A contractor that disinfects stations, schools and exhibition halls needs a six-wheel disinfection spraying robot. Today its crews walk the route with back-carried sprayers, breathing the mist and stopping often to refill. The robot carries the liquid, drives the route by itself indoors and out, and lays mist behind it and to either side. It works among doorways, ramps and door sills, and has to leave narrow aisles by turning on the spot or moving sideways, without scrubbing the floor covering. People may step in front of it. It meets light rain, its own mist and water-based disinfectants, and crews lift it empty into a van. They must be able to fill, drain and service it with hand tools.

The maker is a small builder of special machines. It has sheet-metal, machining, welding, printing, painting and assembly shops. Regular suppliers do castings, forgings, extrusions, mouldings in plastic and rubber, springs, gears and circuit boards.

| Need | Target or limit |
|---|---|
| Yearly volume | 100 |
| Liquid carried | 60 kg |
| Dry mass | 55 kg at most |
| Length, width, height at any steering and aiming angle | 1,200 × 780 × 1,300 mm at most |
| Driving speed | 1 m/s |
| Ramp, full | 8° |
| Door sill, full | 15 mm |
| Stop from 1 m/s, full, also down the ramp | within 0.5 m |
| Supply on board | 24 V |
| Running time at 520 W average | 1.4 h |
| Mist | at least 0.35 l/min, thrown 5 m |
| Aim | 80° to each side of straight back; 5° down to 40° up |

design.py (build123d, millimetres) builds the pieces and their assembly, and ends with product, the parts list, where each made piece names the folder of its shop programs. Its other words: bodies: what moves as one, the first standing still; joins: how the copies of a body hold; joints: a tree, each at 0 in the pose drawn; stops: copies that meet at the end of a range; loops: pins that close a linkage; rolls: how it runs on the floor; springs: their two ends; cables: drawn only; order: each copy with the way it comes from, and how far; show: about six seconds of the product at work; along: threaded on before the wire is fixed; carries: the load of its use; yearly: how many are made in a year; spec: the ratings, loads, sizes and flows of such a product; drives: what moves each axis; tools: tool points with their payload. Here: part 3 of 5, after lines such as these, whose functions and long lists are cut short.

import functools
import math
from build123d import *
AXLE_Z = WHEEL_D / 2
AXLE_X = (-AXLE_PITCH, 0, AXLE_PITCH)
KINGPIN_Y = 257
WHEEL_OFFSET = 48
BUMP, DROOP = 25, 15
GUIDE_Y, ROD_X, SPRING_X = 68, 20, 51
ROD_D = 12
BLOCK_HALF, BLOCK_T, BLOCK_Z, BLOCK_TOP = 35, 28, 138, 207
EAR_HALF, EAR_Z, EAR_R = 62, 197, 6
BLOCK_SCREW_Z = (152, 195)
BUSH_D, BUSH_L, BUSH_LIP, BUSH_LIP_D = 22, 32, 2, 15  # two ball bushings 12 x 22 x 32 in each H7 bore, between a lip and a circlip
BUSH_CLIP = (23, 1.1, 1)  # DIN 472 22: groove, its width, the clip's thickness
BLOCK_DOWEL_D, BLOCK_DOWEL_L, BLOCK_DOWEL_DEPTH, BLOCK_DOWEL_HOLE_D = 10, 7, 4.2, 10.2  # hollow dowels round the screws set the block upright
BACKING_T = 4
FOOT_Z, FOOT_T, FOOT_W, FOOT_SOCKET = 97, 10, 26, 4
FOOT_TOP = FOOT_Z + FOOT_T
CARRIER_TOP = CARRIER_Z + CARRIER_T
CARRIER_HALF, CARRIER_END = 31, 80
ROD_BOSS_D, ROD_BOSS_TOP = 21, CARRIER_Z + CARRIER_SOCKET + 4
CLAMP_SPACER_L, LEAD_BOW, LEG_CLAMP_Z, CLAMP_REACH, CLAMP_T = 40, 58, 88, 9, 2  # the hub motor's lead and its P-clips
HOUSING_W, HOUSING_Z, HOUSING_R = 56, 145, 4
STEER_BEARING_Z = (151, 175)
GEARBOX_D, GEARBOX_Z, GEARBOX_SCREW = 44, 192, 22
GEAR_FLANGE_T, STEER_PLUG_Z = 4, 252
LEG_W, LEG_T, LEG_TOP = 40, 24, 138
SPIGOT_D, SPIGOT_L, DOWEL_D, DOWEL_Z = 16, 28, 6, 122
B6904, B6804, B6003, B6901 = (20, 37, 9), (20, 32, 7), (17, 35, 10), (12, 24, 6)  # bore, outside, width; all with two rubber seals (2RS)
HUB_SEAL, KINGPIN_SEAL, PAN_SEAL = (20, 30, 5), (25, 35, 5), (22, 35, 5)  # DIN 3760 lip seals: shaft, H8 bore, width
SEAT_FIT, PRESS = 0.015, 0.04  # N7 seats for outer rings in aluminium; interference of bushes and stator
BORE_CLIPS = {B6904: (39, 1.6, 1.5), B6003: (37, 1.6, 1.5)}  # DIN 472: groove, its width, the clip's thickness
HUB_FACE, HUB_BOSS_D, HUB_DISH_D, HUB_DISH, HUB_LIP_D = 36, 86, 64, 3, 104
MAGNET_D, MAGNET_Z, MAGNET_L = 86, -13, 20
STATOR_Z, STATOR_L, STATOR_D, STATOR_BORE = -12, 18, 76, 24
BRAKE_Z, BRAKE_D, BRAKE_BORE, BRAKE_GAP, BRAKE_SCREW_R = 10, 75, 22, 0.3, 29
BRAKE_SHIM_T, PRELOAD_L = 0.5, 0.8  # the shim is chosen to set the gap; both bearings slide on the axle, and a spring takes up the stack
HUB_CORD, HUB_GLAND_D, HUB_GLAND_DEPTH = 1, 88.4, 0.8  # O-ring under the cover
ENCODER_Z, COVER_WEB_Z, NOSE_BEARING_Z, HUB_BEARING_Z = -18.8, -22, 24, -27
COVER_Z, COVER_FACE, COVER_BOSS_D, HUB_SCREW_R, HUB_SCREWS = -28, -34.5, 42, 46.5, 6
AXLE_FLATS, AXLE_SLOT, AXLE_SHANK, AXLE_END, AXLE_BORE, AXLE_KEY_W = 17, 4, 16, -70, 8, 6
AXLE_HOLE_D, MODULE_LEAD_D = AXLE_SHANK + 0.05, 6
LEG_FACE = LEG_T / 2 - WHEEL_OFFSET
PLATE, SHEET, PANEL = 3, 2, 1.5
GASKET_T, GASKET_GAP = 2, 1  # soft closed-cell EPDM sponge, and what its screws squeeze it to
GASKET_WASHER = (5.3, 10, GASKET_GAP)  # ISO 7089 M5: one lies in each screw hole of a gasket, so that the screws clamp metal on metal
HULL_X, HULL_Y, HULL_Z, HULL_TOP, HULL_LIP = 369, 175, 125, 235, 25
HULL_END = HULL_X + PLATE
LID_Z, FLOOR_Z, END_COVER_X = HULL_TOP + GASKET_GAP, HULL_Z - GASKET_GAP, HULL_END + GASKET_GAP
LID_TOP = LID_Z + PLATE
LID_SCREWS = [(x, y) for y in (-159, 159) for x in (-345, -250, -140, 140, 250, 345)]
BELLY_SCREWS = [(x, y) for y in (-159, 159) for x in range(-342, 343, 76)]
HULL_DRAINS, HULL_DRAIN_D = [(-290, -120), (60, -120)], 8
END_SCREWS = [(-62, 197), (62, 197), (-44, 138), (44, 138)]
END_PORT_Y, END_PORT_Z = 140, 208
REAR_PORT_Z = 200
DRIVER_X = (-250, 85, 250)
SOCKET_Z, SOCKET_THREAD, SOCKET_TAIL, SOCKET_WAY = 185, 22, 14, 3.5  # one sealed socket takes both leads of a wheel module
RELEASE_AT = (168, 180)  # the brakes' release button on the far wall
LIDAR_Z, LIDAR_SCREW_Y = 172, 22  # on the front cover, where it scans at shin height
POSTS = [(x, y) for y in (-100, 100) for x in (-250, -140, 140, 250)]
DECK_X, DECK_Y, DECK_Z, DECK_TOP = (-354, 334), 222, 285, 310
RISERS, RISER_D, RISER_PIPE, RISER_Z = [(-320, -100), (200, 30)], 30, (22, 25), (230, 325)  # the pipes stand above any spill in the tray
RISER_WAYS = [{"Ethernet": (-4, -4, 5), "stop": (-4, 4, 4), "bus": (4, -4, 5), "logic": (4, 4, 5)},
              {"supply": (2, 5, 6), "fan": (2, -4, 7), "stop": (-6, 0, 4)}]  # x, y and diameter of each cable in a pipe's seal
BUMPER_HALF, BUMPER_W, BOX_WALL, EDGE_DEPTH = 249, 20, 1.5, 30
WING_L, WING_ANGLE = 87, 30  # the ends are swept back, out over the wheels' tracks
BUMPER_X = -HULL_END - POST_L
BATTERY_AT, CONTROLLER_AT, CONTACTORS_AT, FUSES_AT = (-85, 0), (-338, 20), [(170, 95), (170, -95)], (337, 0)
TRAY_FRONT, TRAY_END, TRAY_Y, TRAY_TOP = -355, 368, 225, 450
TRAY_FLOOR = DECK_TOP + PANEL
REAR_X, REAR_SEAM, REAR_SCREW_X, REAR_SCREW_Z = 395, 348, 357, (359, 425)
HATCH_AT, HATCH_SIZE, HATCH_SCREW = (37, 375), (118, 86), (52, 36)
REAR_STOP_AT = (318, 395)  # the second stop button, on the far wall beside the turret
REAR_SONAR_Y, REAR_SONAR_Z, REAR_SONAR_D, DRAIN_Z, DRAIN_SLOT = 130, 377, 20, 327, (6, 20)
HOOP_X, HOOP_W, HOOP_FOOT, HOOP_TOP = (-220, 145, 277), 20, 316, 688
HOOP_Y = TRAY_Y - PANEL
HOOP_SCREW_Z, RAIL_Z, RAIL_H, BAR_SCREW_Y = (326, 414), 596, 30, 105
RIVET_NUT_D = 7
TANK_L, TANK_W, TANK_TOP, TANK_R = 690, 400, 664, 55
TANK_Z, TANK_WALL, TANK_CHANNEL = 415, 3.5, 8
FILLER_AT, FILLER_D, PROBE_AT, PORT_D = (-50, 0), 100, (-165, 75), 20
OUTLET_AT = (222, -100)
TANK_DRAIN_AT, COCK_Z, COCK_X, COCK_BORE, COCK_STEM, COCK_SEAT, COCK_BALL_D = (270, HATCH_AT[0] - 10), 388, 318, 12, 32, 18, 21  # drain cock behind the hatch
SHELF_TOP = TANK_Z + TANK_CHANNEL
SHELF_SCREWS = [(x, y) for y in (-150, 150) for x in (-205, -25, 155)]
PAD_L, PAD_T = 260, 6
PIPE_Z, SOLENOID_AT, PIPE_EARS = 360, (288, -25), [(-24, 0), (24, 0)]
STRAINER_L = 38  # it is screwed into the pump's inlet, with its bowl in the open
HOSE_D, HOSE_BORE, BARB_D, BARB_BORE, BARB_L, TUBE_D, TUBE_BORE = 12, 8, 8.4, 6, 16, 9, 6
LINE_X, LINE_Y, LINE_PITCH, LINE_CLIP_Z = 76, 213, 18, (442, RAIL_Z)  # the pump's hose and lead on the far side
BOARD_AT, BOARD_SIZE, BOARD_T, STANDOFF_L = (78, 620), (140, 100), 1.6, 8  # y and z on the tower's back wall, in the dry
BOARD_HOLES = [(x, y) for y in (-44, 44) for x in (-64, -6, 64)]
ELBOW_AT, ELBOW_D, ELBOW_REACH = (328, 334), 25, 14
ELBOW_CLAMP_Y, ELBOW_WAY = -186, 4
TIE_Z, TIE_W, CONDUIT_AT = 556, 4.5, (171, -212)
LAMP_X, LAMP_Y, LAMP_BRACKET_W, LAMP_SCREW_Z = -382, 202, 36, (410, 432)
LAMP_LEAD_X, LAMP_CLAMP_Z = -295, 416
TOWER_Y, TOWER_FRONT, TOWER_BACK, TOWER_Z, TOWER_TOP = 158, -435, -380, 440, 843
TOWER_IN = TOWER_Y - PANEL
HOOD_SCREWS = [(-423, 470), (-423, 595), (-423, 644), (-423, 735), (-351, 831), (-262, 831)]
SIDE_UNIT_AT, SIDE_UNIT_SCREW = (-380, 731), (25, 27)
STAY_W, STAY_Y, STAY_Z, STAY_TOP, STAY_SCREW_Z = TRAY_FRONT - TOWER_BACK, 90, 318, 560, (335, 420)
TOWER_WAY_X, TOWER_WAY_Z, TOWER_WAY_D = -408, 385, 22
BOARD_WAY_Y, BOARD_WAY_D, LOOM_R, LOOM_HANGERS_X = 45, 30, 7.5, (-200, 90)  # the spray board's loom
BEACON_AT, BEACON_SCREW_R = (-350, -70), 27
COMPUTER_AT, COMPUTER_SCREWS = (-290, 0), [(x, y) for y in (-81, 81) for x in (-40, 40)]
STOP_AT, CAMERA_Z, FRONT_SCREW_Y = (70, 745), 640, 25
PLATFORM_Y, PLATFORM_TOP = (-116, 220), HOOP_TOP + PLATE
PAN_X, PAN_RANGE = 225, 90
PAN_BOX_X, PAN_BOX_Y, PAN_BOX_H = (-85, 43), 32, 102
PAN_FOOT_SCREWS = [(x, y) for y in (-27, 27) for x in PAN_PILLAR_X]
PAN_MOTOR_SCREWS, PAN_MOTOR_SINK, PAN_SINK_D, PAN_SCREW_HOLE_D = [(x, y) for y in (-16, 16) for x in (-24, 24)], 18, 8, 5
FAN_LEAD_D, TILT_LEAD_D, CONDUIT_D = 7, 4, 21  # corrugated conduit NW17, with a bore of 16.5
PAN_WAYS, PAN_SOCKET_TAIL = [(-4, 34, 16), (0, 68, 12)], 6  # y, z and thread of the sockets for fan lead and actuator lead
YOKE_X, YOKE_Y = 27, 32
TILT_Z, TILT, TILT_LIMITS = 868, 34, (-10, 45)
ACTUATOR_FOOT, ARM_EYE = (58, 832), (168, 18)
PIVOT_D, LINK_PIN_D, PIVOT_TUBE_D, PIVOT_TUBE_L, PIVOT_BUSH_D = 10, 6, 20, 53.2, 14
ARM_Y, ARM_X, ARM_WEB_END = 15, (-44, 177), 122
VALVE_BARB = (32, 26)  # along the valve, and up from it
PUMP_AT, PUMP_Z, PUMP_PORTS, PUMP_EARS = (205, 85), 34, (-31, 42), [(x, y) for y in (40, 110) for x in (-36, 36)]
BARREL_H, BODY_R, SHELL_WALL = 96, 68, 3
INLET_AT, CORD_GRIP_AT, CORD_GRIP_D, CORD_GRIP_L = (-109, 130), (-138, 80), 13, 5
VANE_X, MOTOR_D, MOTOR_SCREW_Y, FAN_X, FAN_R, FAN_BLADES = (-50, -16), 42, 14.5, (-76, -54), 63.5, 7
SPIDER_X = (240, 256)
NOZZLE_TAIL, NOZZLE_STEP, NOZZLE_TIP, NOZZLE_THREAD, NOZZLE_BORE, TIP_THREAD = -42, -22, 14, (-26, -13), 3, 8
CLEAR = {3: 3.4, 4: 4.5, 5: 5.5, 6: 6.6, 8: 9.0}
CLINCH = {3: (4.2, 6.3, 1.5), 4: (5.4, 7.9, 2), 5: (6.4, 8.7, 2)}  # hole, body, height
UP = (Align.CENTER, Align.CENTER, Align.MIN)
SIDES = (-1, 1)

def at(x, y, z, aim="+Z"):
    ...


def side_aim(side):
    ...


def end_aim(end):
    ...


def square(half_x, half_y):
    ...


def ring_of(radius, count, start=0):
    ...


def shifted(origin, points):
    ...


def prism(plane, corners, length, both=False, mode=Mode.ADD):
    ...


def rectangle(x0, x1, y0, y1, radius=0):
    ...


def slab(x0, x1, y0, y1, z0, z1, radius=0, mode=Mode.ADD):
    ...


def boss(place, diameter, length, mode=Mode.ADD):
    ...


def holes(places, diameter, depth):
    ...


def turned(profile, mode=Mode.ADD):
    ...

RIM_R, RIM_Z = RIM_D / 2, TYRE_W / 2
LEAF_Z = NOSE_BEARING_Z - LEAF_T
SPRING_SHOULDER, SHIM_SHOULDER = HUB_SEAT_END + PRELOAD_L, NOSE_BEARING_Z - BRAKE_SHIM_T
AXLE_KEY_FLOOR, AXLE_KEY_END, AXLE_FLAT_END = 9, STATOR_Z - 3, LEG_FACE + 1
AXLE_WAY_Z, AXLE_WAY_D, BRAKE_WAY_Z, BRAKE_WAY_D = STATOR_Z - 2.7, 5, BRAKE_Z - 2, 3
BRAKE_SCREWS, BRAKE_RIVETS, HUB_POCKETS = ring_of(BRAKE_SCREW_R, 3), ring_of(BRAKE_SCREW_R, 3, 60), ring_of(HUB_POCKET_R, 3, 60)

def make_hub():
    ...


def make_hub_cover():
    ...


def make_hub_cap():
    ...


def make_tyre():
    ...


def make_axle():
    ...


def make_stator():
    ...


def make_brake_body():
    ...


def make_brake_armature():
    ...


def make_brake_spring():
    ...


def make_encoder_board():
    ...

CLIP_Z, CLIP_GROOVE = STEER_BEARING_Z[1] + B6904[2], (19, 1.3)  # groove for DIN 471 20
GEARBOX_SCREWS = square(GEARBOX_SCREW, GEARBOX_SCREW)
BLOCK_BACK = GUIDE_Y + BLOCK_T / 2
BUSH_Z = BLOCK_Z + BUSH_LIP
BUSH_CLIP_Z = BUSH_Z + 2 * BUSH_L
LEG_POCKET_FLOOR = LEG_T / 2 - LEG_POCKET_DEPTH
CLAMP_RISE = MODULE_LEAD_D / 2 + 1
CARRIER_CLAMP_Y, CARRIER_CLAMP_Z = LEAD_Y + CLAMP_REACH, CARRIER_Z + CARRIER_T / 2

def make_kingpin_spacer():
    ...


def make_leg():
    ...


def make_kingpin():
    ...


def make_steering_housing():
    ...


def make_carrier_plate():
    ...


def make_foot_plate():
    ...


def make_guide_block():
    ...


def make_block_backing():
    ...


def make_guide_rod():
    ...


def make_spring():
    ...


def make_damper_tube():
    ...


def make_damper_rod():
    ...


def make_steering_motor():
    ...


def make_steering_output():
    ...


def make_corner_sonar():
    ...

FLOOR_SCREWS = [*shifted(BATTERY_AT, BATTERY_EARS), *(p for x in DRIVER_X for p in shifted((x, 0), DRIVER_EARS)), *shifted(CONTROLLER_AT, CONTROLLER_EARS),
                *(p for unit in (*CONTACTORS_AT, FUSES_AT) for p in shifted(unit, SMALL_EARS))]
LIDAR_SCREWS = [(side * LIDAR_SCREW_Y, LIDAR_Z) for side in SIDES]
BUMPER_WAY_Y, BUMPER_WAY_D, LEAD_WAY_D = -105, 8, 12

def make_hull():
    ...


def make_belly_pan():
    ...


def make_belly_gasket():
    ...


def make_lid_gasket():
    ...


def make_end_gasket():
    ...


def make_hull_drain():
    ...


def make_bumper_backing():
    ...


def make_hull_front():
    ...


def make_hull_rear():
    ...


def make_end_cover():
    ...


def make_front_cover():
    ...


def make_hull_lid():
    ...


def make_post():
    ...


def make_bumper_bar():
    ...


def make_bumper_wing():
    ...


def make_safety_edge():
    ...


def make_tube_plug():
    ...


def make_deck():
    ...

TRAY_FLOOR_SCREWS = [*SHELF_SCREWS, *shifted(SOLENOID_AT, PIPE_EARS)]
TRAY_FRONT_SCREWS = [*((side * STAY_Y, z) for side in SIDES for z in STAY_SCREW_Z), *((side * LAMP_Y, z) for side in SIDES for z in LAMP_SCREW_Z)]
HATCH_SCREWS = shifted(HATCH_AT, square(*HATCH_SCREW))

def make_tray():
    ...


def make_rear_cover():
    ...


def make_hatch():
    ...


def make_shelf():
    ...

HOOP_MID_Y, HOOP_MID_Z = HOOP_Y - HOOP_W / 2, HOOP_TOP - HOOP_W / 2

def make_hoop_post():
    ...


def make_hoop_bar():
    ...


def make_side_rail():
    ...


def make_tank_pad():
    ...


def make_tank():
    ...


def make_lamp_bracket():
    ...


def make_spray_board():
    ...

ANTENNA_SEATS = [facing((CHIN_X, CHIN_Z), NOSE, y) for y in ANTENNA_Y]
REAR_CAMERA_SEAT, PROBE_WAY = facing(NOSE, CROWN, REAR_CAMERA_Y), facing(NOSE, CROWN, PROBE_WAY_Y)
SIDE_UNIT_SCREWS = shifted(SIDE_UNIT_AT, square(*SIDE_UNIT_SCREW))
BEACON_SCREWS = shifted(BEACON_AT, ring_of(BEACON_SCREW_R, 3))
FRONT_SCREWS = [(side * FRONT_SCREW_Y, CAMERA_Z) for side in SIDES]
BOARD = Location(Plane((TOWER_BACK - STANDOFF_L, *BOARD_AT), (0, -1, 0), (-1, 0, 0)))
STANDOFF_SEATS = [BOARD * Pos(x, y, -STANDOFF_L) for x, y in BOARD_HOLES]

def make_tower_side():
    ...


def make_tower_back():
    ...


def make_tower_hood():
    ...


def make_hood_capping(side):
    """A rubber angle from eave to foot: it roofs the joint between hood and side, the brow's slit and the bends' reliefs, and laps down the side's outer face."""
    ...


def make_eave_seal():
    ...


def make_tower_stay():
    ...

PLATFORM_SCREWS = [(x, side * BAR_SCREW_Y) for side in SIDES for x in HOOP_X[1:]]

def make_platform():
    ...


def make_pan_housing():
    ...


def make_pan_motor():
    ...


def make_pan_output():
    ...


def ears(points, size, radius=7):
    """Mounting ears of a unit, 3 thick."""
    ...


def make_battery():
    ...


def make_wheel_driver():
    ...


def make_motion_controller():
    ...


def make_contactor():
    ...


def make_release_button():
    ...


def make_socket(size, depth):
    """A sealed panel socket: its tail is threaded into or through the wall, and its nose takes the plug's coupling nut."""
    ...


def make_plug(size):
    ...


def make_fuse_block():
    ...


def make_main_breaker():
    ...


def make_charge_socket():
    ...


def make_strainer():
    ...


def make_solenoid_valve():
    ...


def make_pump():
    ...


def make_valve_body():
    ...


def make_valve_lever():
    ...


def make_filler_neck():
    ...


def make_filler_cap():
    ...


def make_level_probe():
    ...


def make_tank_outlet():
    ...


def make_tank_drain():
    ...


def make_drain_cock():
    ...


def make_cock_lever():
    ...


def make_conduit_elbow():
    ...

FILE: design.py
def make_conduit_tie():
    with BuildPart() as tie:  # round the middle hoop's post and the conduit
        with BuildSketch() as loop:
            (x, y), radius, left, right = CONDUIT_AT, CONDUIT_D / 2, HOOP_X[1] - HOOP_W / 2, HOOP_X[1] + HOOP_W / 2
            for grow, mode in ((1, Mode.ADD), (0, Mode.SUBTRACT)):
                outer, inner = -HOOP_Y - grow, HOOP_W - HOOP_Y + grow
                Polygon((left - grow, outer), (right, outer), (x, y - radius - grow), (x, y + radius + grow), (right, inner), (left - grow, inner), align=None, mode=mode)
                with Locations(CONDUIT_AT):
                    Circle(radius + grow, mode=mode)
        extrude(loop.sketch, amount=TIE_W)
    return tie.part


def make_lamp():
    with BuildPart() as lamp:
        centre = 62
        prism(Plane.XZ.offset(52), rectangle(-31, 31, centre - 31, centre + 31, 14), 20)
        prism(Plane.XZ.offset(70), rectangle(-25, 25, centre - 25, centre + 25, 10), 2, mode=Mode.SUBTRACT)
        boss(at(0, -52, centre, "+Y"), 44, 52)
        for k in range(6):
            boss(at(0, -46 + 8 * k, centre, "+Y"), 62 - k, 3)
        prism(Plane.YZ, [(-12, 0), (12, 0), (8, 14), (-8, 44), (-40, 44), (-20, 14)], 11, both=True)
        boss(at(0, 0, -12), 6, 12)
    return lamp.part


def make_beacon_base():
    with BuildPart() as base:
        turned([(0, 0), (39, 0), (39, 8), (37, 10), (37, 58), (34, 58), (34, 64), (12, 64), (12, 110, 4), (0, 110)])
        holes([at(x, y, 0) for x, y in ring_of(BEACON_SCREW_R, 3)], 4, 10)
    return base.part


def make_beacon_lens():
    with BuildPart() as lens:
        ribs = [point for z in range(72, 136, 8) for point in ((38, z), (39, z + 4))]
        turned([(34, 58), (40, 58), (40, 68), *ribs, (38, 146, 4), (0, 146), (0, 143), (34, 143, 2)])
    return lens.part


def make_stop_button():
    with BuildPart() as button:
        turned([(0, -38), (11, -38), (11, 0), (15, 0), (15, 8), (9, 8), (9, 16), (20, 16), (20, 27, 5), (0, 27)])
    return button.part


def make_depth_camera():
    with BuildPart() as camera:
        slab(-12.5, 12.5, -45, 45, 0, 25, 10)
        holes([at(0, y, 25) for y in (-28, 0, 28)], 10, 1)
        holes([at(0, side * FRONT_SCREW_Y, 0) for side in SIDES], 4, 10)
    return camera.part


def make_lidar():
    with BuildPart() as lidar:  # hangs head down behind the bumper
        slab(-20, 30, -30, 30, 0, 60, 4)
        boss(at(-20, 0, 32, "-X"), 52, 34)
        fillet(lidar.edges().sort_by(Axis.X)[0], 8)
        holes([at(0, y, 0) for y, _ in LIDAR_SCREWS], 4, 9)
    return lidar.part

def make_rear_camera():
    with BuildPart() as camera:
        slab(-17, 17, -20, 20, 0, 22, 7)
        turned([(0, -10), (6, -10), (6, 22), (12, 22), (12, 34, 2), (8, 34), (8, 33), (0, 33)])
    return camera.part


def make_antenna(length, diameter, elbow=90):
    with BuildPart() as antenna:
        turned([(0, -8), (3, -8), (3, 0), (5, 0), (4.5, 36, 2), (0, 36)])
        boss(Location((0, 0, 30), (0, elbow, 0)), diameter, length)
        fillet(antenna.edges().sort_by(Axis.X)[-1], diameter / 3)
    return antenna.part


def make_computer():
    with BuildPart() as computer:
        slab(-52, 52, -75, 75, 0, 40, 5)
        with Locations((0, 0, 40)):
            with GridLocations(0, 12, 1, 11):
                Box(90, 3, 10, align=UP)
        ears(COMPUTER_SCREWS, 4)
    return computer.part


def make_side_unit(height):
    with BuildPart() as unit:
        slab(-31, 31, -35, 35, 0, height, 4)
        holes([at(x, y, 0) for x, y in square(*SIDE_UNIT_SCREW)], 4, 10)
    return unit.part


def make_rear_sonar():
    with BuildPart() as sonar:
        turned([(0, -16), (REAR_SONAR_D / 2, -16, 1), (REAR_SONAR_D / 2, 0), (12, 0), (12, 2.5, 1), (0, 2.5)])
    return sonar.part


# ---------------------------------------------------------------- Hoses: tank, solenoid valve, the pump's strainer; and from inlet to nozzle in the fogger
PUMP_AXIS_Z, LINE_TURN_Y, LINE_RISE_Z = PLATFORM_TOP + PUMP_Z, 188, 425
STRAINER_END = PUMP_AT[0] + PUMP_PORTS[0] - STRAINER_L
HOSES = {
    "outlet": (HOSE_D, HOSE_BORE, [(OUTLET_AT[0] + 10, OUTLET_AT[1], PIPE_Z), (SOLENOID_AT[0], OUTLET_AT[1], PIPE_Z), (SOLENOID_AT[0], SOLENOID_AT[1] - BARB_L, PIPE_Z)]),
    "suction": (HOSE_D, HOSE_BORE, [(SOLENOID_AT[0], SOLENOID_AT[1] + BARB_L, PIPE_Z), (SOLENOID_AT[0], LINE_TURN_Y, PIPE_Z), (LINE_X, LINE_TURN_Y, PIPE_Z), (LINE_X, LINE_Y, LINE_RISE_Z),
                                    (LINE_X, LINE_Y, PUMP_AXIS_Z), (LINE_X, PUMP_AT[1], PUMP_AXIS_Z), (STRAINER_END - 1, PUMP_AT[1], PUMP_AXIS_Z)]),
    "feed": (TUBE_D, TUBE_BORE, [(INLET_AT[0] + 10.5, 0, INLET_AT[1]), (-76, 0, INLET_AT[1]), (-40, -4, 132), (58, -4, 132), (91, -4, 52), (108, -4, 0), (180, 0, 0),
                                 (SPIDER_X[1] + NOZZLE_THREAD[0] - 0.5, 0, 0)]),
}


def bent(diameter, corners):
    """Where a run along straight legs starts, ends, and enters and leaves its bends of 3.2 diameters: corner, point and heading."""
    points = [Vector(corner) for corner in corners]
    ways = [(b - a).normalized() for a, b in zip(points, points[1:])]
    marks = [(0, points[0], ways[0])]
    for k, (before, after) in enumerate(zip(ways, ways[1:]), 1):
        setback = 3.2 * diameter * math.tan(math.radians(before.get_angle(after)) / 2)
        marks += [(k, points[k] - before * setback, before), (k, points[k] + after * setback, after)]
    return [*marks, (len(points), points[-1], ways[-1])]


def make_hose(name):
    diameter, bore, corners = HOSES[name]
    marks = bent(diameter, corners)
    with BuildPart() as hose:
        with BuildLine() as run:
            for (corner, start, heading), (next_corner, end, _) in zip(marks, marks[1:]):
                if corner == next_corner:
                    TangentArc(start, end, tangent=heading)
                else:
                    Line(start, end)
        with BuildSketch(Plane(marks[0][1], z_dir=marks[0][2])) as section:
            Circle(diameter / 2)
            Circle(bore / 2, mode=Mode.SUBTRACT)
        sweep(section.sketch, run.wire())
    return hose.part


# ---------------------------------------------------------------- Standard parts
def socket(size, top, depth):
    with BuildSketch(Plane.XY.offset(top)) as hexagon:
        RegularPolygon(size / 2, 6, major_radius=False)
    extrude(hexagon.sketch, amount=-depth, mode=Mode.SUBTRACT)


@functools.cache
def make_cap_screw(size, length):
    head, key = {3: (5.5, 2.5), 4: (7, 3), 5: (8.5, 4), 6: (10, 5), 8: (13, 6)}[size]
    with BuildPart() as screw:
        turned([(0, -length), (size / 2, -length, 0.1 * size), (size / 2, 0), (head / 2, 0), (head / 2, size, 0.09 * size), (0, size)])
        socket(key, size, 0.55 * size)
    return screw.part


@functools.cache
def make_button_screw(size, length):
    head, key = {3: (5.7, 2), 4: (7.6, 2.5), 5: (9.5, 3), 6: (10.5, 4)}[size]
    with BuildPart() as screw:
        turned([(0, -length), (size / 2, -length, 0.1 * size), (size / 2, 0), (head / 2, 0), (head / 2, 0.1 * size), (0.42 * head, 0.3 * size), (0.22 * head, 0.55 * size), (0, 0.55 * size)])
        socket(key, 0.55 * size, 0.35 * size)
    return screw.part


@functools.cache
def make_tapping_screw(size, length):
    with BuildPart() as screw:
        turned([(0, -length), (0.1 * size, -length), (size / 2, 0.8 * size - length), (size / 2, 0), (0.95 * size, 0), (0.95 * size, 0.83 * size, 0.33 * size), (0, 0.83 * size)])
    return screw.part


@functools.cache
def make_nut(size, across, height):
    with BuildPart() as nut:
        with BuildSketch():
            RegularPolygon(across / 2, 6, major_radius=False)
            Circle(size / 2, mode=Mode.SUBTRACT)
        extrude(amount=height)
    return nut.part


@functools.cache
def make_clinch_nut(size):
    hole, body, height = CLINCH[size]
    with BuildPart() as nut:
        turned([(size / 2, -0.9), (hole / 2, -0.9), (hole / 2, 0), (body / 2, 0), (body / 2, height), (size / 2, height)])
    return nut.part


@functools.cache
def make_ring(bore, outside, width):
    with BuildPart() as ring:
        turned(rectangle(bore / 2, outside / 2, 0, width))
    return ring.part


def ball_row(bearing, play):
    """The balls, as a ridge on the inner ring that runs in a groove of the outer one"""
    bore, outside, width = bearing
    radius, half = bore / 2 + 0.16 * (outside - bore), width / 6 + play
    return radius, rectangle(radius, radius + 0.9 + play, width / 2 - half, width / 2 + half)


def make_inner_ring(bearing):
    radius, balls = ball_row(bearing, 0)
    with BuildPart() as ring:
        turned([(bearing[0] / 2, 0), (radius, 0), *balls, (radius, bearing[2]), (bearing[0] / 2, bearing[2])])
    return ring.part


def make_outer_ring(bearing):
    radius, race = ball_row(bearing, 0.03)
    with BuildPart() as ring:
        turned(rectangle(radius + 0.25, bearing[1] / 2, 0, bearing[2]))
        turned(race, Mode.SUBTRACT)
    return ring.part


@functools.cache
def make_clip(bore, outside, thickness, gap):
    with BuildPart() as clip:
        turned(rectangle(bore / 2, outside / 2, 0, thickness))
        slab(0, outside, -gap / 2, gap / 2, 0, thickness, mode=Mode.SUBTRACT)
    return clip.part


def make_bore_clip(bearing):
    groove_d, _, thickness = BORE_CLIPS[bearing]
    return make_clip(bearing[1] - 5, groove_d, thickness, 6)


def make_spring_pin(diameter, length):
    with BuildPart() as pin:  # as it lies squeezed in its hole
        turned([(0.3 * diameter, 0), (diameter / 2, 0, 0.6), (diameter / 2, length, 0.6), (0.3 * diameter, length)])
        slab(0, diameter, -0.3, 0.3, 0, length, mode=Mode.SUBTRACT)
    return pin.part


def make_lip_seal(size):
    """Its closed back, at z = 0, looks to the weather; its lip is drawn free, smaller than the shaft."""
    shaft, bore, width = size[0] / 2, size[1] / 2 + 0.05, size[2]
    with BuildPart() as seal:
        turned([(shaft + 0.5, 0), (bore, 0), (bore, width, 0.4), (bore - 1.2, width), (bore - 1.2, 1.2), (shaft + 1.8, 1.2), (shaft + 1.8, width - 1),
                (shaft + 0.4, width - 1), (shaft - 0.25, width - 1.7), (shaft - 0.25, width - 2), (shaft + 0.5, 1.2)])
    return seal.part


def make_o_ring(bore, cord):
    with BuildPart() as ring:
        Torus((bore + cord) / 2, cord / 2)
    return ring.part


def make_p_clip():
    """Its screw lies along z, and the lead along y."""
    with BuildPart() as clip:
        boss(at(CLAMP_REACH, -5, CLAMP_RISE, "+Y"), 2 * CLAMP_RISE, 10)
        slab(-5, CLAMP_REACH, -5, 5, 0, CLAMP_T)
        holes([at(CLAMP_REACH, 0, CLAMP_RISE, "+Y")], MODULE_LEAD_D, 5)
        Hole(CLEAR[4] / 2)
    return clip.part


def make_preload_spring():
    """A disc spring, drawn 0.4 higher than it sits."""
    with BuildPart() as spring:
        bore, outside, thickness, height = B6804[0] / 2 + 0.1, 12.8, 0.5, PRELOAD_L + 0.4
        turned([(bore, height - thickness), (outside, 0), (outside, thickness), (bore, height)])
    return spring.part


@functools.cache
def make_grommet(hole, panel):
    with BuildPart() as grommet:
        radius = hole / 2
        turned([(radius - 3, -2.5), (radius - 0.5, -2.5), (radius + 1, 0), (radius, 0), (radius, panel), (radius + 2, panel), (radius + 2, panel + 2, 1), (radius - 3, panel + 2)])
    return grommet.part


def make_riser_seal(ways):
    with BuildPart() as seal:  # a slit rubber insert that the pipe squeezes onto each cable, with a brim that sheds the drips
        bore, outside = RISER_PIPE[0] / 2 + 0.8, RISER_PIPE[1] / 2 + 1
        turned([(0, -10), (bore, -10, 1.5), (bore, 0), (outside, 0), (outside, 2, 1), (0, 2)])
        for x, y, diameter in ways.values():
            holes([at(x, y, 0)], diameter, 10)
    return seal.part


def make_screw_plug():
    with BuildPart() as plug:
        turned([(0, -6), (PAN_SINK_D / 2 + 0.15, -6, 0.8), (PAN_SINK_D / 2 + 0.15, 0), (0, 0)])
    return plug.part


def make_bung(hole, cable, length):
    """A rubber sleeve that its hole squeezes by 15% onto the cable."""
    with BuildPart() as bung:
        radius = hole / 2 + 0.09 * (hole - cable)
        turned([(cable / 2, -length), (radius, -length, 0.5), (radius, 0), (radius + 1, 0), (radius + 1, 1.5), (cable / 2, 1.5)])
    return bung.part


def make_hose_clip(hose):
    with BuildPart() as clip:
        turned(rectangle(hose / 2, hose / 2 + 0.6, -3, 3))
        slab(hose / 2 + 0.1, hose / 2 + 2.6, -2.5, 2.5, -3, 3)
    return clip.part


def make_line_clip():
    with BuildPart() as clip:
        slab(-10, 8 + LINE_PITCH, LINE_Y - 8, HOOP_Y, -7, 7, 2)
        holes([at(0, LINE_Y, 0)], HOSE_D, 7)
        holes([at(LINE_PITCH, LINE_Y, 0)], 5, 7)
    return clip.part


def make_lamp_lead_clamp():
    with BuildPart() as clamp:
        slab(-8, 8, LINE_Y - 5, HOOP_Y, -7, 7, 2)
        holes([at(0, LINE_Y, 0)], 5, 7)
    return clamp.part


def make_loom_hanger():
    with BuildPart() as hanger:
        bore, top = 2 * LOOM_R + 8, SHELF_TOP - SHEET - TOWER_WAY_Z
        boss(at(-3, 0, 0, "+X"), bore + 3, 6)
        slab(-3, 3, -1.5, 1.5, 0, top)
        slab(-12, 12, -12, 12, top - 1.5, top, 2)
        holes([at(0, 0, 0, "+X")], bore, 3)
    return hanger.part


def make_elbow_clamp():
    with BuildPart() as clamp:
        slab(-12, 12, -7, 7, TRAY_FLOOR, ELBOW_AT[1] + 6, 2)
        holes([at(side * ELBOW_WAY, 0, ELBOW_AT[1], "+Y") for side in SIDES], FAN_LEAD_D, 7)
    return clamp.part


def make_pivot_bush():
    with BuildPart() as bush:
        turned([(5.01, -12), ((PIVOT_BUSH_D + PRESS) / 2, -12, 0.5), ((PIVOT_BUSH_D + PRESS) / 2, 0), (9, 0), (9, 2), (5.01, 2)])
    return bush.part


# ---------------------------------------------------------------- Where the copies stand
MODULES = [Location((x, side * KINGPIN_Y, 0), (0, 0, 90 + 90 * side)) for side in SIDES for x in AXLE_X]
MODULE_NAMES = [f"{side} {place}" for side in ("near", "far") for place in ("front", "middle", "rear")]
WHEELS = [module * at(0, -WHEEL_OFFSET, AXLE_Z, "-Y") for module in MODULES]
CORNERS = {0: -1, 2: 1, 3: 1, 5: -1}  # corner modules, and the way out along their own x
GEAR_FLANGE_TOP = CARRIER_TOP + GEAR_FLANGE_T
SONARS = [MODULES[m] * Location((out * GEARBOX_SCREW, -GEARBOX_SCREW, GEAR_FLANGE_TOP), (0, 0, out * 45 - 90)) for m, out in CORNERS.items()]
GEARBOX_SEATS = [module * at(x, y, GEAR_FLANGE_TOP + 2 * ((x, y) == (CORNERS.get(m, 0) * GEARBOX_SCREW, -GEARBOX_SCREW))) for m, module in enumerate(MODULES) for x, y in GEARBOX_SCREWS]
PAN = Location((PAN_X, 0, PLATFORM_TOP))
CRADLE = Location((PAN_X, 0, TILT_Z), (0, -TILT, 0))
FOGGER = CRADLE * Pos(0, 0, BARREL_H)
FAN_MOTOR = FOGGER * at(VANE_X[0] + 4, 0, 0, "+X")
FOOT_PIN = Vector(PAN_X + ACTUATOR_FOOT[0], 0, ACTUATOR_FOOT[1])
EYE_PIN = (CRADLE * Pos(ARM_EYE[0], 0, ARM_EYE[1])).position
ROD_WAY = (EYE_PIN - FOOT_PIN).normalized()
ACTUATOR_LEAN = (0, -math.degrees(math.atan2(ROD_WAY.Z, ROD_WAY.X)), 0)
PIN_SEATS = {"pivot": at(PAN_X, -YOKE_Y, TILT_Z, "+Y"), "foot": at(FOOT_PIN.X, -YOKE_Y, FOOT_PIN.Z, "+Y"), "rod": at(EYE_PIN.X, -ARM_Y, EYE_PIN.Z, "+Y")}
STRAINER, VALVE = (at(PUMP_AT[0] + x, PUMP_AT[1], PUMP_AXIS_Z, end_aim(x)) for x in PUMP_PORTS)
VALVE_SET = 20
LEVER = Location(VALVE.position + Vector(20, -10, 0), (90, 0, VALVE_SET))
LAMPS = [Location((LAMP_X, side * LAMP_Y, TRAY_TOP + PLATE), (0, 0, 90 + 90 * side)) for side in SIDES]
ANTENNAS = [seat * Rot(0, 0, turn) for seat, turn in zip(ANTENNA_SEATS, (-85, 70, 180))]
HOOP_SEATS = [(x, side, z) for x in HOOP_X for side in SIDES for z in (*HOOP_SCREW_Z, RAIL_Z)]
PAN_SOCKETS = [PAN * at(PAN_BOX_X[0], y, z, "-X") * Rot(0, 0, turn) for (y, z, _), turn in zip(PAN_WAYS, (-90, 0))]
COCK = at(COCK_X, TANK_DRAIN_AT[1], COCK_Z, "+X")
COCK_LEVER = COCK * at(0, COCK_SEAT, COCK_STEM, "+Y")
BUMPER = Location((BUMPER_X - BUMPER_W / 2, 0, END_PORT_Z))
WINGS = [BUMPER * Rot(90 - 90 * side, 0, 0) * Location((0, BUMPER_HALF, 0), (0, 0, -WING_ANGLE)) for side in SIDES]
GASKET_SINK = (GASKET_T - GASKET_GAP) / 2
FRONT_COVER_X = -END_COVER_X - SHEET
SOCKET_X = [side * (axle - driver) for side in SIDES for axle, driver in zip(AXLE_X, DRIVER_X)]  # along each module's own x
SOCKET_SIDES = [math.copysign(1, x) for x in SOCKET_X]
MODULE_SOCKETS = [module * Location(Plane((x, BLOCK_BACK, SOCKET_Z), (0, 0, 1), (0, -1, 0))) for module, x in zip(MODULES, SOCKET_X)]
LEG_CLAMPS = [module * at(-CLAMP_REACH, LEG_POCKET_FLOOR + CLAMP_SPACER_L, LEG_CLAMP_Z, "+Y") for module in MODULES]
CARRIER_CLAMPS = [module * Location(Plane((side * CARRIER_HALF, CARRIER_CLAMP_Y, CARRIER_CLAMP_Z), (0, -1, 0), (side, 0, 0))) for module, side in zip(MODULES, SOCKET_SIDES)]
STOP_BUTTONS = [at(TOWER_FRONT, *STOP_AT, "-X"), at(REAR_STOP_AT[0], TRAY_Y, REAR_STOP_AT[1], "+Y")]
RELEASE = at(RELEASE_AT[0], HULL_Y, RELEASE_AT[1], "+Y")
TOWER_WAYS = [at(TOWER_WAY_X, 0, TOWER_Z + PANEL, "-Z"), at(TRAY_FRONT + PANEL, 0, TOWER_WAY_Z, "-X")]
HOSE_CLIPS = [at(OUTLET_AT[0] + 16, OUTLET_AT[1], PIPE_Z, "+X"), *(at(SOLENOID_AT[0], SOLENOID_AT[1] + side * (BARB_L + 6), PIPE_Z, side_aim(side)) for side in SIDES),
              STRAINER * Pos(0, 0, STRAINER_L + 7), VALVE * at(10 - VALVE_BARB[1], 0, VALVE_BARB[0], "-X"), FOGGER * at(INLET_AT[0] - 21, 0, INLET_AT[1], "-X")]
TUBE_CLIPS = [FOGGER * at(INLET_AT[0] + 14, 0, INLET_AT[1], "+X"), FOGGER * at(SPIDER_X[1] - 31, 0, 0, "-X")]


def on(places, *seats):
    return [place * seat for place in places for seat in seats]


def pair(x, z, aim="+Z"):
    """Two seats of a module on its guide line."""
    return on(MODULES, *(at(side * x, GUIDE_Y, z, aim) for side in SIDES))


def behind(seat, depth):
    return seat * at(0, 0, -depth, "-Z")


def times(places, piece):
    return [piece.moved(place) for place in places]


if __name__ == "__main__":
    assembly = Compound(children=[
        Location() * make_hull(),  # Hull-1
        Location((-HULL_END, 0, 0)) * make_hull_front(),  # Hull front-1
        Location((HULL_X, 0, 0)) * make_hull_rear(),  # Hull rear-1
        *times([Location(Plane((x - GASKET_SINK, 0, 0), (0, 1, 0), (1, 0, 0))) for x in (-END_COVER_X, HULL_END)], make_end_gasket()),  # End gasket
        *times([at(end * HULL_END, *p, end_aim(end)) for end in SIDES for p in END_SCREWS], make_ring(*GASKET_WASHER)),  # End washer
        Location((FRONT_COVER_X, 0, 0)) * make_front_cover(),  # Front cover-1
        Location((END_COVER_X, 0, 0)) * make_end_cover(),  # End cover-1
        Location((0, 0, HULL_TOP - GASKET_SINK)) * make_lid_gasket(),  # Lid gasket-1
        *times([at(*p, HULL_TOP) for p in LID_SCREWS], make_ring(*GASKET_WASHER)),  # Lid washer
        Location() * make_hull_lid(),  # Hull lid-1
        *times([at(*p, LID_TOP) for p in POSTS] + [at(-HULL_END, side * END_PORT_Y, END_PORT_Z, "-X") for side in SIDES], make_post()),  # Post
        BUMPER * make_bumper_bar(),  # Bumper bar-1
        *times(WINGS, make_bumper_wing()),  # Bumper wing
        BUMPER * make_safety_edge(),  # Safety edge-1
        *times(on(WINGS, at(0, WING_L, 0, "+Y")), make_tube_plug()),  # Tube plug
        *times([at(*p, HULL_Z + PLATE) for p in BELLY_SCREWS] + [at(*p, HULL_TOP - PLATE, "-Z") for p in LID_SCREWS], make_clinch_nut(5)),  # Hull nut
        Location() * make_belly_pan(),  # Belly pan-1
        Location((0, 0, FLOOR_Z - GASKET_SINK)) * make_belly_gasket(),  # Belly gasket-1
        *times([at(*p, FLOOR_Z) for p in BELLY_SCREWS], make_ring(*GASKET_WASHER)),  # Belly washer
        *times([at(*p, FLOOR_Z) for p in HULL_DRAINS], make_hull_drain()),  # Hull drain
        *times([at(*p, FLOOR_Z - PANEL, "-Z") for p in FLOOR_SCREWS], make_clinch_nut(5)),  # Belly nut
        *times([at(*p, FLOOR_Z - PANEL, "-Z") for p in BELLY_SCREWS], make_button_screw(5, 8)),  # Belly screw
        *times([at(end * HULL_X, *p, end_aim(-end)) for end in SIDES for p in END_SCREWS], make_clinch_nut(4)),  # End nut
        *times([at(end * (END_COVER_X + SHEET), *p, end_aim(end)) for end in SIDES for p in END_SCREWS], make_button_screw(4, 8)),  # End screw
        *times([at(*p, FLOOR_Z + 3) for p in FLOOR_SCREWS], make_button_screw(5, 8)),  # Unit screw
        *times([at(*p, LID_TOP) for p in LID_SCREWS], make_button_screw(5, 10)),  # Lid screw
        *times([at(*p, LID_Z, "-Z") for p in POSTS] + [at(*p, TRAY_FLOOR) for p in POSTS], make_button_screw(6, 12)),  # Post screw
        *times([at(-HULL_X, side * END_PORT_Y, END_PORT_Z, "+X") for side in SIDES], make_bumper_backing()),  # Bumper backing
        *times([at(BACKING_T - HULL_X, side * END_PORT_Y, END_PORT_Z, "+X") for side in SIDES], make_cap_screw(6, 16)),  # Bumper screw
        *times([at(BUMPER_X - BOX_WALL, side * END_PORT_Y, END_PORT_Z, "-X") for side in SIDES], make_cap_screw(6, 12)),  # Bar screw
        *times(MODULE_SOCKETS, make_socket(SOCKET_THREAD, SOCKET_TAIL)),  # Module socket
        *times(MODULE_SOCKETS, make_plug(SOCKET_THREAD)),  # Module plug
        at(-HULL_X, BUMPER_WAY_Y, REAR_PORT_Z, "-X") * make_grommet(LEAD_WAY_D, PLATE),  # Bumper grommet-1
        *times([at(*p, LID_Z) for p in RISERS], make_grommet(RISER_D, PLATE)),  # Lid grommet
        *times([at(*p, DECK_TOP - SHEET) for p in RISERS], make_grommet(RISER_D, SHEET + PANEL)),  # Deck grommet
        *times([at(*p, RISER_Z[0]) for p in RISERS], make_ring(*RISER_PIPE, RISER_Z[1] - RISER_Z[0])),  # Riser pipe
        at(*RISERS[0], RISER_Z[1]) * make_riser_seal(RISER_WAYS[0]),  # Front riser seal-1
        at(*RISERS[1], RISER_Z[1]) * make_riser_seal(RISER_WAYS[1]),  # Rear riser seal-1
        Location((*BATTERY_AT, FLOOR_Z)) * make_battery(),  # Battery-1
        *times([at(x, 0, FLOOR_Z) for x in DRIVER_X], make_wheel_driver()),  # Wheel driver
        Location((*CONTROLLER_AT, FLOOR_Z)) * make_motion_controller(),  # Motion controller-1
        *times([at(*p, FLOOR_Z) for p in CONTACTORS_AT], make_contactor()),  # Contactor
        Location((*FUSES_AT, FLOOR_Z)) * make_fuse_block(),  # Fuse block-1
        at(HULL_END, END_PORT_Y, REAR_PORT_Z, "+X") * make_main_breaker(),  # Main breaker-1
        at(HULL_END, -END_PORT_Y, REAR_PORT_Z, "+X") * make_charge_socket(),  # Charge socket-1
        RELEASE * make_release_button(),  # Release button-1
        *times([at(HULL_X, side * END_PORT_Y, REAR_PORT_Z, "-X") for side in SIDES] + [behind(seat, PANEL) for seat in STOP_BUTTONS] + [behind(RELEASE, PLATE)], make_nut(22, 27, 5)),  # Panel nut
        *times([behind(seat, PLATE) for seat in MODULE_SOCKETS], make_nut(SOCKET_THREAD, 27, 5)),  # Socket nut

        *times(MODULES, make_guide_block()),  # Guide block
        *times(pair(ROD_X, BUSH_Z + BUSH_L), make_ring(ROD_D + 0.04, BUSH_D, BUSH_L)),  # Upper bush
        *times(pair(ROD_X, BUSH_Z), make_ring(ROD_D + 0.04, BUSH_D, BUSH_L)),  # Lower bush
        *times(pair(ROD_X, BUSH_CLIP_Z + 0.05), make_clip(BUSH_D - 4, BUSH_CLIP[0], BUSH_CLIP[2], 4)),  # Bush circlip
        *times(on(MODULES, *(at(0, BLOCK_BACK - BLOCK_DOWEL_DEPTH, z, "+Y") for z in BLOCK_SCREW_Z)), make_ring(8.4, BLOCK_DOWEL_D + 0.02, BLOCK_DOWEL_L)),  # Block dowel
        *times(on(MODULES, at(0, BLOCK_BACK + PLATE + BACKING_T, 0)), make_block_backing()),  # Block backing
        *times(on(MODULES, *(at(0, BLOCK_BACK + PLATE + BACKING_T, z, "+Y") for z in BLOCK_SCREW_Z)), make_cap_screw(8, 25)),  # Block screw
        *times(pair(ROD_X, FOOT_TOP - FOOT_SOCKET), make_guide_rod()),  # Guide rod
        *times(pair(ROD_X, ROD_BOSS_TOP), make_cap_screw(6, 16)),  # Rod top screw
        *times(pair(ROD_X, FOOT_Z, "-Z"), make_cap_screw(6, 16)),  # Rod foot screw
        *times(MODULES, make_foot_plate()),  # Foot plate
        *times(pair(ROD_X, FOOT_TOP), make_ring(ROD_D - 0.4, 22, BLOCK_Z - FOOT_TOP - BUMP)),  # Buffer
        *times(pair(SPRING_X, FOOT_TOP), make_spring()),  # Spring
        *times(pair(SPRING_X, FOOT_TOP), make_damper_tube()),  # Damper tube
        *times(pair(SPRING_X, EAR_Z), make_damper_rod()),  # Damper rod
        *times(pair(SPRING_X, BLOCK_TOP), make_nut(6, 10, 7)),  # Damper nut
        *times(MODULES, make_carrier_plate()),  # Carrier plate
        *times(MODULES, make_steering_housing()),  # Steering housing
        *times(MODULES, make_steering_motor()),  # Steering motor
        *times(MODULES, make_steering_output()),  # Steering output
        *times(GEARBOX_SEATS, make_cap_screw(4, 30)),  # Gearbox screw
        *times(SONARS, make_corner_sonar()),  # Corner sonar
        *times(on(MODULES, *(at(0, 0, z) for z in STEER_BEARING_Z)), make_outer_ring(B6904)),  # Kingpin bearing outer
        *times(on(MODULES, *(at(0, 0, z) for z in STEER_BEARING_Z)), make_inner_ring(B6904)),  # Kingpin bearing inner
        *times(on(MODULES, at(0, 0, STEER_BEARING_Z[0] + B6904[2])), make_kingpin_spacer()),  # Kingpin spacer
        *times(on(MODULES, at(0, 0, CLIP_Z + 0.05)), make_bore_clip(B6904)),  # Housing circlip
        *times(on(MODULES, at(0, 0, HOUSING_Z)), make_lip_seal(KINGPIN_SEAL)),  # Kingpin seal
        *times(MODULES, make_kingpin()),  # Kingpin
        *times(on(MODULES, at(0, 0, CLIP_Z + 0.05)), make_clip(CLIP_GROOVE[0], 24.5, 1.2, 3)),  # Kingpin circlip
        *times(MODULES, make_leg()),  # Leg
        *times(on(MODULES, at(0, -LEG_T / 2, DOWEL_Z, "+Y")), make_spring_pin(DOWEL_D, LEG_T)),  # Leg dowel
        *times(on(LEG_CLAMPS, at(0, 0, -CLAMP_SPACER_L)), make_ring(CLEAR[4], 9, CLAMP_SPACER_L)),  # Clip spacer
        *times(LEG_CLAMPS, make_p_clip()),  # Leg clip
        *times(on(LEG_CLAMPS, at(0, 0, CLAMP_T)), make_cap_screw(4, 50)),  # Leg clip screw
        *times(CARRIER_CLAMPS, make_p_clip()),  # Carrier clip
        *times(on(CARRIER_CLAMPS, at(0, 0, CLAMP_T)), make_button_screw(4, 8)),  # Carrier clip screw
        *times(WHEELS, make_axle()),  # Axle
        *times(on(WHEELS, at(0, 0, LEG_FACE - LEG_T, "-Z")), make_nut(16, 24, 8)),  # Axle nut
        *times(on(WHEELS, at(0, 0, STATOR_Z)), make_stator()),  # Stator
        *times(on(WHEELS, at(0, 0, AXLE_END, "-Z")), make_bung(AXLE_BORE, MODULE_LEAD_D, 10)),  # Axle bung
        *times(on(WHEELS, at(0, AXLE_BORE / 2, AXLE_WAY_Z, "+Y")), make_ring(AXLE_WAY_D - 0.8, AXLE_WAY_D + 0.08, AXLE_KEY_FLOOR - AXLE_BORE / 2)),  # Phase bush
        *times(on(WHEELS, at(0, -AXLE_WAY_D / 2, BRAKE_WAY_Z, "-Y")), make_ring(BRAKE_WAY_D - 0.8, BRAKE_WAY_D + 0.08, 9)),  # Brake lead bush
        *times(on(WHEELS, at(0, 0, ENCODER_Z)), make_encoder_board()),  # Encoder board
        *times(on(WHEELS, at(0, 0, COVER_WEB_Z)), make_ring(50.1, 62, 1)),  # Code ring
        *times(on(WHEELS, at(0, 0, BRAKE_Z)), make_brake_body()),  # Brake body
        *times(WHEELS, make_brake_armature()),  # Brake armature
        *times(WHEELS, make_brake_spring()),  # Brake spring
        *times(on(WHEELS, *(at(x, y, LEAF_Z, "-Z") for x, y in BRAKE_SCREWS)), make_button_screw(3, 5)),  # Brake screw
        *times(on(WHEELS, at(0, 0, SHIM_SHOULDER)), make_ring(B6901[0] + 0.1, 15.5, BRAKE_SHIM_T)),  # Brake shim
        *times(on(WHEELS, at(0, 0, SPRING_SHOULDER, "-Z")), make_preload_spring()),  # Preload spring
        *times(on(WHEELS, at(0, 0, MAGNET_Z)), make_ring(STATOR_D + 1, MAGNET_D - 0.06, MAGNET_L)),  # Magnet ring
        *times(WHEELS, make_hub()),  # Hub
        *times(WHEELS, make_hub_cover()),  # Hub cover
        *times(on(WHEELS, *(at(x, y, COVER_Z, "-Z") for x, y in ring_of(HUB_SCREW_R, HUB_SCREWS))), make_button_screw(3, 10)),  # Hub screw

        *times(on(WHEELS, at(0, 0, HUB_GLAND_DEPTH / 2 - RIM_Z)), make_o_ring(MAGNET_D, HUB_CORD)),  # Hub O-ring
        *times(on(WHEELS, at(0, 0, COVER_FACE)), make_lip_seal(HUB_SEAL)),  # Hub seal
        *times(on(WHEELS, at(0, 0, HUB_BEARING_Z)), make_outer_ring(B6804)),  # Cover bearing outer
        *times(on(WHEELS, at(0, 0, HUB_BEARING_Z)), make_inner_ring(B6804)),  # Cover bearing inner
        *times(on(WHEELS, at(0, 0, NOSE_BEARING_Z)), make_outer_ring(B6901)),  # Hub bearing outer
        *times(on(WHEELS, at(0, 0, NOSE_BEARING_Z)), make_inner_ring(B6901)),  # Hub bearing inner
        *times(WHEELS, make_tyre()),  # Tyre
        *times([WHEELS[m] * at(0, 0, HUB_FACE - HUB_DISH) for m in CORNERS], make_hub_cap()),  # Hub cap

        Location() * make_deck(),  # Deck-1
        *times([at(*p, DECK_TOP - SHEET, "-Z") for p in TRAY_FLOOR_SCREWS], make_clinch_nut(5)),  # Deck nut
        Location() * make_tray(),  # Tray-1
        *times([at(TRAY_FRONT + PANEL, *p, "+X") for p in TRAY_FRONT_SCREWS], make_clinch_nut(5)),  # Tray front nut
        *times([at(REAR_SCREW_X, side * HOOP_Y, z, side_aim(-side)) for side in SIDES for z in REAR_SCREW_Z], make_clinch_nut(4)),  # Tray side nut
        Location() * make_shelf(),  # Shelf-1
        *times([at(x, BOARD_WAY_Y, TOWER_WAY_Z) for x in LOOM_HANGERS_X], make_loom_hanger()),  # Loom hanger
        Location((*SOLENOID_AT, TRAY_FLOOR)) * make_solenoid_valve(),  # Solenoid valve-1
        *times([at(*p, TRAY_FLOOR + (SHEET if p in SHELF_SCREWS else 3)) for p in TRAY_FLOOR_SCREWS], make_button_screw(5, 10)),  # Tray screw
        Location() * make_hose("outlet"),  # Outlet hose-1
        Location() * make_hose("suction"),  # Suction hose-1
        *times(HOSE_CLIPS, make_hose_clip(HOSE_D)),  # Hose clip
        *times([at(LINE_X, 0, z) for z in LINE_CLIP_Z], make_line_clip()),  # Line clip
        at(ELBOW_AT[0], -TRAY_Y, ELBOW_AT[1], "-Y") * make_conduit_elbow(),  # Conduit elbow-1
        at(ELBOW_AT[0], -HOOP_Y, ELBOW_AT[1], "+Y") * make_nut(ELBOW_D, 32, 5),  # Elbow nut-1
        Location((0, 0, TIE_Z)) * make_conduit_tie(),  # Conduit tie-1
        at(ELBOW_AT[0], ELBOW_CLAMP_Y, 0) * make_elbow_clamp(),  # Elbow clamp-1
        Location() * make_rear_cover(),  # Rear cover-1
        *times([at(REAR_SCREW_X, side * (TRAY_Y + PANEL), z, side_aim(side)) for side in SIDES for z in REAR_SCREW_Z], make_button_screw(4, 6)),  # Rear screw
        Location((REAR_X, *HATCH_AT)) * make_hatch(),  # Hatch-1
        *times([at(REAR_X - PANEL, *p, "-X") for p in HATCH_SCREWS], make_clinch_nut(4)),  # Hatch nut
        *times([at(REAR_X + PANEL, *p, "+X") for p in HATCH_SCREWS], make_button_screw(4, 6)),  # Hatch screw
        *times([at(REAR_X, side * REAR_SONAR_Y, REAR_SONAR_Z, "+X") for side in SIDES], make_rear_sonar()),  # Rear sonar
        *times([at(REAR_X - PANEL, side * REAR_SONAR_Y, REAR_SONAR_Z, "-X") for side in SIDES], make_nut(REAR_SONAR_D, 24, 5)),  # Sonar nut
        Location() * make_tank(),  # Tank-1
        Location((*FILLER_AT, TANK_TOP)) * make_filler_neck(),  # Filler neck-1
        Location((*FILLER_AT, TANK_TOP)) * make_filler_cap(),  # Filler cap-1
        Location((*PROBE_AT, TANK_TOP)) * make_level_probe(),  # Level probe-1
        Location((*PROBE_AT, TANK_TOP - TANK_WALL)) * make_grommet(PORT_D, TANK_WALL),  # Probe grommet-1
        Location((*OUTLET_AT, TANK_Z)) * make_tank_outlet(),  # Tank outlet-1
        Location((*TANK_DRAIN_AT, TANK_Z)) * make_tank_drain(),  # Tank drain-1
        COCK * make_drain_cock(),  # Drain cock-1
        COCK_LEVER * make_cock_lever(),  # Cock lever-1
        *times([Location((x, side * HOOP_MID_Y, 0), (0, 0, 90 - 90 * side)) for x in HOOP_X for side in SIDES], make_hoop_post()),  # Hoop post
        *times([at(x, 0, HOOP_MID_Z) for x in HOOP_X], make_hoop_bar()),  # Hoop bar
        *times([at(x, 0, HOOP_TOP - HOOP_W - PAD_T) for x in HOOP_X], make_tank_pad()),  # Tank pad
        *times([at(x, side * HOOP_Y, z, side_aim(-side)) for x, side, z in HOOP_SEATS], make_ring(5, RIVET_NUT_D, 11)),  # Post rivet nut
        *times([at(x, side * BAR_SCREW_Y, HOOP_TOP, "-Z") for x in HOOP_X for side in SIDES], make_ring(5, RIVET_NUT_D, 11)),  # Bar rivet nut
        *times([at(0, -HOOP_Y, RAIL_Z), at(0, HOOP_Y + PLATE, RAIL_Z)], make_side_rail()),  # Side rail
        *times([at(x, side * TRAY_Y, z, side_aim(side)) for side in SIDES for x in HOOP_X for z in HOOP_SCREW_Z], make_button_screw(5, 12)),  # Hoop screw
        *times([at(x, side * (HOOP_Y + PLATE), RAIL_Z, side_aim(side)) for side in SIDES for x in HOOP_X], make_button_screw(5, 12)),  # Rail screw
        *times([at(0, side * LAMP_Y, 0) for side in SIDES], make_lamp_bracket()),  # Lamp bracket
        *times([at(TRAY_FRONT - PLATE, side * LAMP_Y, z, "-X") for side in SIDES for z in LAMP_SCREW_Z], make_button_screw(5, 8)),  # Bracket screw
        *times([Location((LAMP_LEAD_X, 0, LAMP_CLAMP_Z), (0, 0, 90 - 90 * side)) for side in SIDES], make_lamp_lead_clamp()),  # Lamp lead clamp
        *times(LAMPS, make_lamp()),  # Lamp
        *times([behind(lamp, PLATE) for lamp in LAMPS], make_nut(6, 10, 7)),  # Lamp nut

        Location() * make_tower_back(),  # Tower back-1
        *times([at(0, -TOWER_IN, 0), at(0, TOWER_Y, 0)], make_tower_side()),  # Tower side
        *times([at(TRAY_FRONT - STAY_W / 2, side * STAY_Y, 0) for side in SIDES], make_tower_stay()),  # Tower stay
        *times([at(TRAY_FRONT - BOX_WALL, side * STAY_Y, z, "-X") for side in SIDES for z in STAY_SCREW_Z], make_button_screw(5, 8)),  # Stay screw
        *times([at(HOOP_X[0], side * BAR_SCREW_Y, HOOP_TOP + PANEL) for side in SIDES], make_button_screw(5, 12)),  # Tower screw
        *times(TOWER_WAYS, make_grommet(TOWER_WAY_D, PANEL)),  # Tower grommet
        *times([Pos(0, BOARD_WAY_Y, 0) * seat for seat in TOWER_WAYS], make_grommet(BOARD_WAY_D, PANEL)),  # Loom grommet
        *times(STANDOFF_SEATS, make_ring(3, CLINCH[3][0], STANDOFF_L)),  # Standoff
        BOARD * make_spray_board(),  # Spray board-1
        *times([BOARD * Pos(x, y, BOARD_T) for x, y in BOARD_HOLES], make_button_screw(3, 6)),  # Board screw
        *times([PROBE_WAY * Pos(0, 0, -PANEL), at(BUMPER_X - BOX_WALL, BUMPER_WAY_Y, END_PORT_Z, "+X")], make_grommet(LEAD_WAY_D, PANEL)),  # Lead grommet
        Location() * make_tower_hood(),  # Tower hood-1
        Location() * make_eave_seal(),  # Eave seal-1
        Location() * make_hood_capping(-1),  # Near capping-1
        Location() * make_hood_capping(1),  # Far capping-1
        *times([at(x, side * (TOWER_IN - PANEL), z, side_aim(-side)) for side in SIDES for x, z in HOOD_SCREWS], make_clinch_nut(4)),  # Hood nut
        *times([at(x, side * TOWER_Y, z, side_aim(side)) for side in SIDES for x, z in HOOD_SCREWS], make_button_screw(4, 6)),  # Hood screw
        Location((*COMPUTER_AT, HOOP_TOP + PANEL)) * make_computer(),  # Computer-1
        *times([at(*p, HOOP_TOP, "-Z") for p in shifted(COMPUTER_AT, COMPUTER_SCREWS)], make_clinch_nut(4)),  # Computer nut
        *times([at(*p, HOOP_TOP + PANEL + 3) for p in shifted(COMPUTER_AT, COMPUTER_SCREWS)], make_button_screw(4, 8)),  # Computer screw
        at(SIDE_UNIT_AT[0], -TOWER_IN, SIDE_UNIT_AT[1], "+Y") * make_side_unit(26),  # Router-1
        at(SIDE_UNIT_AT[0], TOWER_IN, SIDE_UNIT_AT[1], "-Y") * make_side_unit(32),  # Converter-1
        *times([at(x, side * TOWER_Y, z, side_aim(side)) for side in SIDES for x, z in SIDE_UNIT_SCREWS], make_button_screw(4, 8)),  # Side screw
        Location((*BEACON_AT, TOWER_TOP)) * make_beacon_base(),  # Beacon base-1
        Location((*BEACON_AT, TOWER_TOP)) * make_beacon_lens(),  # Beacon lens-1
        *times([at(*p, TOWER_TOP - PANEL, "-Z") for p in BEACON_SCREWS], make_button_screw(4, 8)),  # Beacon screw
        *times(STOP_BUTTONS, make_stop_button()),  # Stop button
        at(TOWER_FRONT, 0, CAMERA_Z, "-X") * make_depth_camera(),  # Depth camera-1
        at(FRONT_COVER_X, 0, LIDAR_Z, "-X") * make_lidar(),  # Lidar-1
        *times([at(TOWER_FRONT + PANEL, *p, "+X") for p in FRONT_SCREWS] + [at(-END_COVER_X, *p, "+X") for p in LIDAR_SCREWS], make_button_screw(4, 8)),  # Sensor screw
        REAR_CAMERA_SEAT * make_rear_camera(),  # Rear camera-1
        behind(REAR_CAMERA_SEAT, PANEL) * make_nut(12, 18, 6),  # Camera nut-1
        *times(ANTENNAS[:2], make_antenna(45, 11)),  # Antenna
        ANTENNAS[2] * make_antenna(125, 12, 78),  # Long antenna-1
        *times([behind(seat, PANEL) for seat in ANTENNA_SEATS], make_nut(6, 10, 3.2)),  # Antenna nut

        Location() * make_platform(),  # Platform-1
        *times([at(*p, PLATFORM_TOP) for p in PLATFORM_SCREWS], make_button_screw(5, 12)),  # Platform screw
        Location((*PUMP_AT, PLATFORM_TOP)) * make_pump(),  # Pump-1
        *times([at(*p, HOOP_TOP, "-Z") for p in shifted(PUMP_AT, PUMP_EARS)], make_clinch_nut(4)),  # Pump nut
        *times([at(*p, PLATFORM_TOP + 3) for p in shifted(PUMP_AT, PUMP_EARS)], make_button_screw(4, 10)),  # Pump screw
        STRAINER * make_strainer(),  # Strainer-1
        VALVE * make_valve_body(),  # Metering valve-1
        LEVER * make_valve_lever(),  # Valve lever-1
        PAN * make_pan_housing(),  # Pan housing-1
        *times(on([PAN], *(at(*p, -PLATE, "-Z") for p in PAN_FOOT_SCREWS)), make_cap_screw(5, 12)),  # Pan foot screw
        PAN * make_pan_motor(),  # Pan motor-1
        PAN * make_pan_output(),  # Pan output-1
        PAN_SOCKETS[0] * make_socket(PAN_WAYS[0][2], PAN_SOCKET_TAIL),  # Fan socket-1
        PAN_SOCKETS[0] * make_plug(PAN_WAYS[0][2]),  # Fan plug-1
        PAN_SOCKETS[1] * make_socket(PAN_WAYS[1][2], PAN_SOCKET_TAIL),  # Tilt socket-1
        PAN_SOCKETS[1] * make_plug(PAN_WAYS[1][2]),  # Tilt plug-1
